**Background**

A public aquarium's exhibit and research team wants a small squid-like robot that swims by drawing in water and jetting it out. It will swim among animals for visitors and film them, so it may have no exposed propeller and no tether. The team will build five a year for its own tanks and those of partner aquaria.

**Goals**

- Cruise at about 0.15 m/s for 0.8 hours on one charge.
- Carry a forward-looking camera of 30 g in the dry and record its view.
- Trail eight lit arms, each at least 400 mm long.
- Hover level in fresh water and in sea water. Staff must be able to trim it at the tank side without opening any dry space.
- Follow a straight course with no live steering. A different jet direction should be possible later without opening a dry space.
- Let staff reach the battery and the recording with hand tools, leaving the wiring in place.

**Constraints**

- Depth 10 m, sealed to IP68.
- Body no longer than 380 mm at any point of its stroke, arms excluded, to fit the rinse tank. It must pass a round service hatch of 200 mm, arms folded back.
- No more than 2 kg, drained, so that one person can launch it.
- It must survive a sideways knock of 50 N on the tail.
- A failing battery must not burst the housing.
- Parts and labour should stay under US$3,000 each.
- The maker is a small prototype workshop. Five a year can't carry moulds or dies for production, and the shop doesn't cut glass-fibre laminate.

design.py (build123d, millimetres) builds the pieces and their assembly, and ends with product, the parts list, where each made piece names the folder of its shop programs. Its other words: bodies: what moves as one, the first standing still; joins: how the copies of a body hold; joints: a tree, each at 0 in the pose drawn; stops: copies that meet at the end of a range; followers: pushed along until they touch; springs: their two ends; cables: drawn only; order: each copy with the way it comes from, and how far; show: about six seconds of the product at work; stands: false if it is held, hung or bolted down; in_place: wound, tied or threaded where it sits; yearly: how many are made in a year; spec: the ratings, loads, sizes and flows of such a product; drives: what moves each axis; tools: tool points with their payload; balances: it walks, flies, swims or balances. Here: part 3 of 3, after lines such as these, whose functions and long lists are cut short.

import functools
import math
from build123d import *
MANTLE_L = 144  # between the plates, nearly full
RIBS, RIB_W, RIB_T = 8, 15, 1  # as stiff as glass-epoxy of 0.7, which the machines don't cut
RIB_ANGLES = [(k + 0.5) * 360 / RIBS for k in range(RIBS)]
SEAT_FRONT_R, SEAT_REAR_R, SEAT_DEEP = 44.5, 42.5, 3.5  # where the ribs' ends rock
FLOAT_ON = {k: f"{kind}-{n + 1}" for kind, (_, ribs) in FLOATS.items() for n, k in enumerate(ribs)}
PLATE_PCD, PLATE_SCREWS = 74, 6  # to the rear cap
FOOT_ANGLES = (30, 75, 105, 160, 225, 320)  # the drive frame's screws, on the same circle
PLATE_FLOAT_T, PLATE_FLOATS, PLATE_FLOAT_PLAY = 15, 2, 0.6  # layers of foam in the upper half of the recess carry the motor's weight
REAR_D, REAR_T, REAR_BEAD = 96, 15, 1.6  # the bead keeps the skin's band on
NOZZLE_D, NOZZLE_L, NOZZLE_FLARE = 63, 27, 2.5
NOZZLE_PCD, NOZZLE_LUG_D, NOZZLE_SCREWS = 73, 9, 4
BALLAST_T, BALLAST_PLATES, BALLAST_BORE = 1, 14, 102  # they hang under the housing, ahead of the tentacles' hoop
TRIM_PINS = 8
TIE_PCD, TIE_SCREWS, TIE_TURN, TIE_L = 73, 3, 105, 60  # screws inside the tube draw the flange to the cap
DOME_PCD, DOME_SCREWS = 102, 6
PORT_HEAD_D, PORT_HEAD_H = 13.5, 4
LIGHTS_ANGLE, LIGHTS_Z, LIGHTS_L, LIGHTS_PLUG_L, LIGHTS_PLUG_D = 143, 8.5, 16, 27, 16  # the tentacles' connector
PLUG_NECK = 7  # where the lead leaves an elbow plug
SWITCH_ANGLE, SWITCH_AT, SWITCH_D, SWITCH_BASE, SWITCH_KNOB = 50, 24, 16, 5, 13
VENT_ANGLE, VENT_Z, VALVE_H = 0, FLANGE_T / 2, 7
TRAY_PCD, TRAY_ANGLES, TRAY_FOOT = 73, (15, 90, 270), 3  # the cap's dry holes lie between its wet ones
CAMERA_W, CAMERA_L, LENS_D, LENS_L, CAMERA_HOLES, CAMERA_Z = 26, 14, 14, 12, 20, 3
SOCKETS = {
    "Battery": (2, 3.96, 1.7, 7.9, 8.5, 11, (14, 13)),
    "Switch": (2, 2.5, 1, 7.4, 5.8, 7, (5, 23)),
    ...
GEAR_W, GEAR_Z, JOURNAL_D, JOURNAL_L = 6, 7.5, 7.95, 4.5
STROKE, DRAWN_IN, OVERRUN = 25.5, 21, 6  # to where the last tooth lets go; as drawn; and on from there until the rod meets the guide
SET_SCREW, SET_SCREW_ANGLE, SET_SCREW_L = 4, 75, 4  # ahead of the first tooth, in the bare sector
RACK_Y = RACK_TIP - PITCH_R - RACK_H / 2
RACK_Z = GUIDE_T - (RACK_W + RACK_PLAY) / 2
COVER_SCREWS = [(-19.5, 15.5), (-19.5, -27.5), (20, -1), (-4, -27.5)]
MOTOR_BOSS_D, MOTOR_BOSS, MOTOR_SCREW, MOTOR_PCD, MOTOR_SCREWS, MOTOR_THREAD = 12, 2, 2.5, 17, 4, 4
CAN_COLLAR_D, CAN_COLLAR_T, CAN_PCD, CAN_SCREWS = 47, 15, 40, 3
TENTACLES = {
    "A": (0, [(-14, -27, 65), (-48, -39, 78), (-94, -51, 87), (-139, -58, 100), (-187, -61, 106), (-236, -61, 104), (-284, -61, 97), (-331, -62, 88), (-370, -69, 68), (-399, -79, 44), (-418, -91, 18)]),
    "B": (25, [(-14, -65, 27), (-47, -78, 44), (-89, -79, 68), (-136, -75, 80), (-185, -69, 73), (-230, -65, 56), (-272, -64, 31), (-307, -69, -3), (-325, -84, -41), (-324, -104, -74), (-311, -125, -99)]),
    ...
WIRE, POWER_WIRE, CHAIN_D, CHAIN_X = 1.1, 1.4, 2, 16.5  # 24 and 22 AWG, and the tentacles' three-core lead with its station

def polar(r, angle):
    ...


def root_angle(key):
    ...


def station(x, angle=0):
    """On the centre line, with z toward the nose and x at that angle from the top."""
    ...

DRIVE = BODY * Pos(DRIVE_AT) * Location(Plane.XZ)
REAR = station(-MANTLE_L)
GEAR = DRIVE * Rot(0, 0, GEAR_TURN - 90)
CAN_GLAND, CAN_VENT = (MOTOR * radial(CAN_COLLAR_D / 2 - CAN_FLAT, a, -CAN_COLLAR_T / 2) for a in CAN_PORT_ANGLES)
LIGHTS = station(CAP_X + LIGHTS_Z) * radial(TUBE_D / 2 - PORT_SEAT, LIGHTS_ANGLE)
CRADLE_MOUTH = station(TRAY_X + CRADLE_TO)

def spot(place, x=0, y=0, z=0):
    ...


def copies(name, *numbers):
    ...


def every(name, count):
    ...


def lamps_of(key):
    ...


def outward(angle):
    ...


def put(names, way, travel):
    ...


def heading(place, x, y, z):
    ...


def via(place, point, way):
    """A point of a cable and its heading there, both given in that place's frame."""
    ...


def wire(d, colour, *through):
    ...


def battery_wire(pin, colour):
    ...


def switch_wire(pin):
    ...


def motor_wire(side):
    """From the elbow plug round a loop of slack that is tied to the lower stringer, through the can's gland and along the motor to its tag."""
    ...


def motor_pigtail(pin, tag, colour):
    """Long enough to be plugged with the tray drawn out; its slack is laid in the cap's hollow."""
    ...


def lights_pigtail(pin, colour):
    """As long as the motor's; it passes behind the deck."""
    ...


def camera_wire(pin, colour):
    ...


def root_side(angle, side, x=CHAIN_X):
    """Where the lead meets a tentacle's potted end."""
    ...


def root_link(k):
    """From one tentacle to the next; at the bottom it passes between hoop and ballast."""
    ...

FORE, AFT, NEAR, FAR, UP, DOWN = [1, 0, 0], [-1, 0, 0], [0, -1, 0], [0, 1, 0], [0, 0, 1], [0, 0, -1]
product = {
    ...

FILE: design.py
    "joins": [
        # The inserts are knurled and melted in
        *[[name, "Tray-1", "press"] for name in every("Tray insert", 6)],
        *[[name, "Front plate-1", "press"] for name in every("Frame insert", len(FOOT_ANGLES))],
        *[[name, "Rear plate-1", "press"] for name in every("Nozzle insert", NOZZLE_SCREWS)],
        *[[name, "Rack guide-1", "press"] for name in every("Dowel", 2)],
        ["Outer bush-1", "Guide cover-1", "press"],  # the gear keeps both the bush and the shaft's O-rings from working out
        *[[f"{name} connector-1", "Control board-1", "solder"] for name in SOCKETS],
        *[[name, f"Rib-{k + 1}", "glue"] for k, name in FLOAT_ON.items()],
        ["Battery cushion-1", "Battery-1", "glue"],
        ["Plate float-1", "Front plate-1", "glue"],
        ["Plate float-2", "Plate float-1", "glue"],
        *[[f"{end} lashing-1", f"{end} plate-1", "tie"] for end in ("Front", "Rear")],
        ["Front skin band-1", "Front plate-1", "tie"],  # over the skin's cuff
        ["Rear skin band-1", "Skin-1", "tie"],
        ["Lead band-1", "Drive frame-1", "tie"],
        *[[name, f"Tentacle {key}-1", "solder"] for key in TENTACLES for name in lamps_of(key)],
        *[["Tentacle band-1", name, "tie"] for name in (*every("Tentacle hoop", 2), *[f"Tentacle {key}-1" for key in TENTACLES])],
    ],
    "joints": [
        {"name": "slip gear", "type": "hinge", "on": "hull", "moves": "gear", "at": spot(DRIVE, z=GEAR_Z), "axis": NEAR},
        {"name": "stroke", "type": "slide", "on": "hull", "moves": "tail", "at": spot(DRIVE, 0, RACK_Y, RACK_Z), "axis": FORE, "range": [-DRAWN_IN, OVERRUN]},
    ],
    "stops": [
        {"joint": "stroke", "at": -DRAWN_IN, "between": ["Rack-1", "Stop pad-1"]},
        {"joint": "stroke", "at": OVERRUN, "between": ["Pull rod-1", "Rack guide-1"]},
    ],
    # Ribs and skin run the rack aft until a tooth of the slip gear or the pad stops it.
    "followers": [{"joint": "stroke", "between": ["Rack-1", "Slip gear-1", "Stop pad-1"], "toward": -1, "runs_on": DRAWN_IN + OVERRUN}],
    # The bowed ribs push the plates apart, and the stretched skin presses the ribs flat.
    "springs": [{"copy": f"Rib-{k + 1}", "from": ["hull", spot(station(SEAT_DEEP, a), SEAT_FRONT_R)], "to": ["tail", spot(station(-MANTLE_L - SEAT_DEEP, a), SEAT_REAR_R)]} for k, a in enumerate(RIB_ANGLES)]
    + [{"copy": "Skin-1", "from": ["hull", spot(station(SEAT_DEEP))], "to": ["tail", spot(station(-MANTLE_L - SEAT_DEEP))]}],
    # Battery rail: 2S pack, 7.4 V, 3 A at most, through the fuse, the main switch (which is the stop) and the reverse guard.
    #   Gear motor: a switch that chops the current at 1.2 A, which is 1.35 N m, and a reversing relay; two wires through the motor's connector and the can's gland.
    # Lamp rail: a 5 V step-down converter of its own, 2 A, which folds back on an overload and has no other load.
    #   Tentacles: 6.7 A at full white; the controller dims every frame to 0.9 A. Supply, data and ground to their connector, then from root to root.
    # 5 V rail: a second step-down converter. Camera, 0.3 A: two wires.
    #   Controller: reads the pack's voltage and the motor's current. A draw takes 0.85 A at most, so the limit means a stall: it backs the gear off and tries again.
    #   The current drops as the last tooth lets go: there it parks, at the end of a run or on a flat pack.
    "cables": [
        battery_wire(0, "red"), battery_wire(1, "black"),
        switch_wire(0), switch_wire(1),
        motor_pigtail(0, 0, "black"), motor_pigtail(3, 1, "red"), motor_wire(1), motor_wire(-1),
        lights_pigtail(0, "red"), lights_pigtail(1, "green"), lights_pigtail(2, "black"),
        camera_wire(0, "red"), camera_wire(1, "black"),
        wire(CHAIN_D, "black", via(LIGHTS, (0, -PLUG_NECK, 3 * PORT_HEAD_H), NEAR), root_side(RIB_ANGLES[2], 1)),
        *[root_link(k) for k in range(2, 3 - RIBS, -1)],
    ],
    # Ribs, skin, the suction that fills the mantle and the guide's friction ask 63 to 111 N of the rack at pick-up, by the film's and the laminate's stiffness.
    # The rack is home in 0.4 s of the 0.78 s that the bare sector gives it.
    "drives": [{"joint": "slip gear", "by": ["Gear motor-1", "Motor shaft-1"], "rated": 1.1, "peak": 1.35, "speed": 210}],
    "tools": [{"on": "Camera-1", "at": spot(CRADLE_MOUTH, CAMERA_Z, 0, CAMERA_L), "payload_kg": 0.03}],
    "balances": True,
    "stands": False,  # nothing holds it but the water
    "order": [
        {"group": "drive", "steps": [
            {"put": ["Rack guide-1"]},
            put(every("Dowel", 2), NEAR, 15),
            {"group": "motor", "steps": [{"put": ["Gear motor-1", "Motor shaft-1"]}, put("Motor plate-1", NEAR, 20), put(every("Motor screw, thread lock", MOTOR_SCREWS), NEAR, 20)]},
            put("@motor", FAR, 25),
            put("Shaft O-ring-1", NEAR, 20),
            put("Shaft O-ring-2", NEAR, 20),
            put("Can O-ring-1", FAR, 65),
            put("Motor can-1", FAR, 65),
            put(every("Can screw", CAN_SCREWS), FAR, 75),
            put("Port O-ring-4", heading(CAN_GLAND, *UP), 10),
            put("Can gland-1", heading(CAN_GLAND, *UP), 15),  # potted once the leads are drawn through
            put("Slip gear-1", NEAR, 20),
            put("Set screw, thread lock-1", heading(GEAR, *polar(1, SET_SCREW_ANGLE), 0), 20),
            put(["Rack-1", "Stop pad-1"], NEAR, 20),
            {"group": "cover", "steps": [{"put": ["Guide cover-1"]}, put("Outer bush-1", FAR, 10)]},
            put("@cover", NEAR, 15),
        ]},

        {"group": "frame", "steps": [
            {"put": ["Drive frame-1"]},
            put("@drive", FORE, 130),
            put(every("Cover screw", len(COVER_SCREWS)), NEAR, 25),
            put("Port O-ring-5", heading(CAN_VENT, *UP), 10),
            put("Vent plug-1", heading(CAN_VENT, *UP), 15),
            {"group": "rod", "steps": [{"put": ["Pull rod-1"]}, put("Rod nut-1", UP, 15)]},
            put("@rod", AFT, 30),
            put(every("Rack screw, thread lock", 2), FAR, 30),
        ]},
        {"put": ["Rear cap-1"]},
        put("Port O-ring-2", outward(LIGHTS_ANGLE), 10),
        put(["Lights socket-1", "Lights plug-1"], outward(LIGHTS_ANGLE), 25),
        {"group": "front plate", "steps": [{"put": ["Front plate-1"]}, put(every("Frame insert", len(FOOT_ANGLES)), AFT, 15)]},
        put("@front plate", AFT, 20),
        put(every("Plate screw", PLATE_SCREWS), AFT, 25),
        put("Port O-ring-1", AFT, 15),
        put(["Motor socket-1", "Motor plug-1"], AFT, 25),
        put("Socket nut-1", FORE, 30),
        *[put(name, AFT, 25) for name in every("Plate float", PLATE_FLOATS)],
        put("@frame", AFT, 40),
        put(every("Frame screw, thread lock", len(FOOT_ANGLES)), AFT, 100),
        {"put": ["Lead band-1"], "in_place": "tied"},
        {"group": "rear plate", "steps": [{"put": ["Rear plate-1"]}, put(every("Nozzle insert", NOZZLE_SCREWS), AFT, 10)]},
        put("@rear plate", AFT, 20),
        put("Hub screw, thread lock-1", AFT, 40),
        *[{"group": f"rib {k + 1}", "steps": [{"put": [f"Rib-{k + 1}"]}, put(name, outward(RIB_ANGLES[k] + 180), 25)]} for k, name in FLOAT_ON.items()],
        *[put(f"@rib {k + 1}" if k in FLOAT_ON else f"Rib-{k + 1}", outward(a), 30) for k, a in enumerate(RIB_ANGLES)],
        {"put": ["Front lashing-1", "Rear lashing-1"], "in_place": "tied"},
        {"put": ["Skin-1"], "in_place": "wound"},  # then dusted, so that it sticks to nothing else
        {"put": ["Front skin band-1", "Rear skin band-1"], "in_place": "tied"},
        put(every("Trim pin", TRIM_PINS), AFT, 15),
        put("Nozzle-1", AFT, 10),
        put(every("Nozzle screw", NOZZLE_SCREWS), AFT, 35),
        {"group": "tray", "steps": [
            {"put": ["Tray-1"]},
            put(every("Tray insert", 4), UP, 10),
            put(copies("Tray insert", 5, 6), FORE, 10),
            put("Camera-1", FORE, 10),
            put(every("Camera screw", 2), AFT, 10),
            {"group": "board", "steps": [{"put": ["Control board-1"]}, put([f"{name} connector-1" for name in SOCKETS], UP, 10)]},
            put("@board", UP, 50),
            put(every("Board screw", 4), UP, 55),
        ]},
        put("@tray", FORE, 25),
        put(every("Tray screw", len(TRAY_ANGLES)), FORE, 80),
        put(copies("Tube O-ring", 1, 2), FORE, 90),
        {"group": "tube", "steps": [
            {"put": ["Housing tube-1"]},
            put("Switch O-ring-1", outward(SWITCH_ANGLE), 10),
            put(["Main switch-1", "Main switch knob-1"], outward(SWITCH_ANGLE), 20),
            *[{"put": [name], "path": [[inward * v for v in outward(SWITCH_ANGLE + 180)], [70, 0, 0]]} for name, inward in (("Switch saddle-1", 16), ("Switch key-1", 13), ("Switch nut-1", 11), ("Switch nut-2", 8))],
        ]},
        put("@tube", FORE, 90),
        {"group": "flange", "steps": [{"put": ["Front flange-1"]}, put(every("Dome insert", DOME_SCREWS), FORE, 10), put(copies("Tube O-ring", 3, 4), AFT, 20)]},
        put("@flange", FORE, 55),
        put(every("Tie screw", TIE_SCREWS), FORE, 80),
        # The dome is the door to the battery, its balance lead and the camera's card.
        {"group": "pack", "steps": [{"put": ["Battery-1"]}, put("Battery cushion-1", UP, 10)]},
        put("@pack", FORE, 90),
        put("Battery keeper-1", FORE, 25),
        put(every("Keeper screw", 2), FORE, 25),
        put("Dome O-ring-1", FORE, 25),
        put("Dome-1", FORE, 25),
        put("Dome ring-1", FORE, 40),
        put(every("Dome washer", DOME_SCREWS), FORE, 30),
        put(every("Dome screw", DOME_SCREWS), FORE, 40),  # with PTFE paste
        put("Port O-ring-3", outward(VENT_ANGLE), 10),
        put("Relief valve-1", outward(VENT_ANGLE), 15),
        *[{"group": f"hoop {k}", "steps": [{"put": [f"Tentacle hoop-{k}"]}, put(f"Ballast screw-{k}", AFT, 40), put(f"Ballast nut-{k}", FORE, 30)]} for k in (1, 2)],
        put("@hoop 1", NEAR, 70),
        put("@hoop 2", FAR, 70),
        *[put([f"Tentacle {key}-1", *lamps_of(key)], outward(root_angle(key)), 10) for key in TENTACLES],
        {"put": ["Tentacle band-1"], "in_place": "tied"},
        *[{"put": [name], "path": [[30, 0, 0], [0, 0, -30]]} for name in every("Ballast plate", BALLAST_PLATES)],
        *[{"put": [name], "path": [[20, 0, 0], [0, 0, -30]]} for name in every("Ballast lock nut", 2)],
    ],
    "show": [{"light": True, "seconds": 0.5}, {"move": {"slip gear": 1440}, "seconds": 5.5, "steady": True}],
    "spec": {
        "grams": 1400,
        "depth_m": 10,
        "ip": 68,
        "volts": 7.4,
        "watts": 11,
        "run_hours": 0.8,
        "work": [{"drive": "slip gear", "by": "motor", "out": "stroke", "travel": STROKE, "newtons": 111, "rated": 1100}],
        "loads": [{"joint": "slip gear", "newton_metres": 1.35}, {"on": "Nozzle-1", "newtons": 50, "way": FAR}],  # the motor's peak, and a knock
        "flows": [{"of": "water", "in": spot(REAR, 12, 12, 20), "out": spot(REAR, z=3 - REAR_T - NOZZLE_L)}],
    },
}
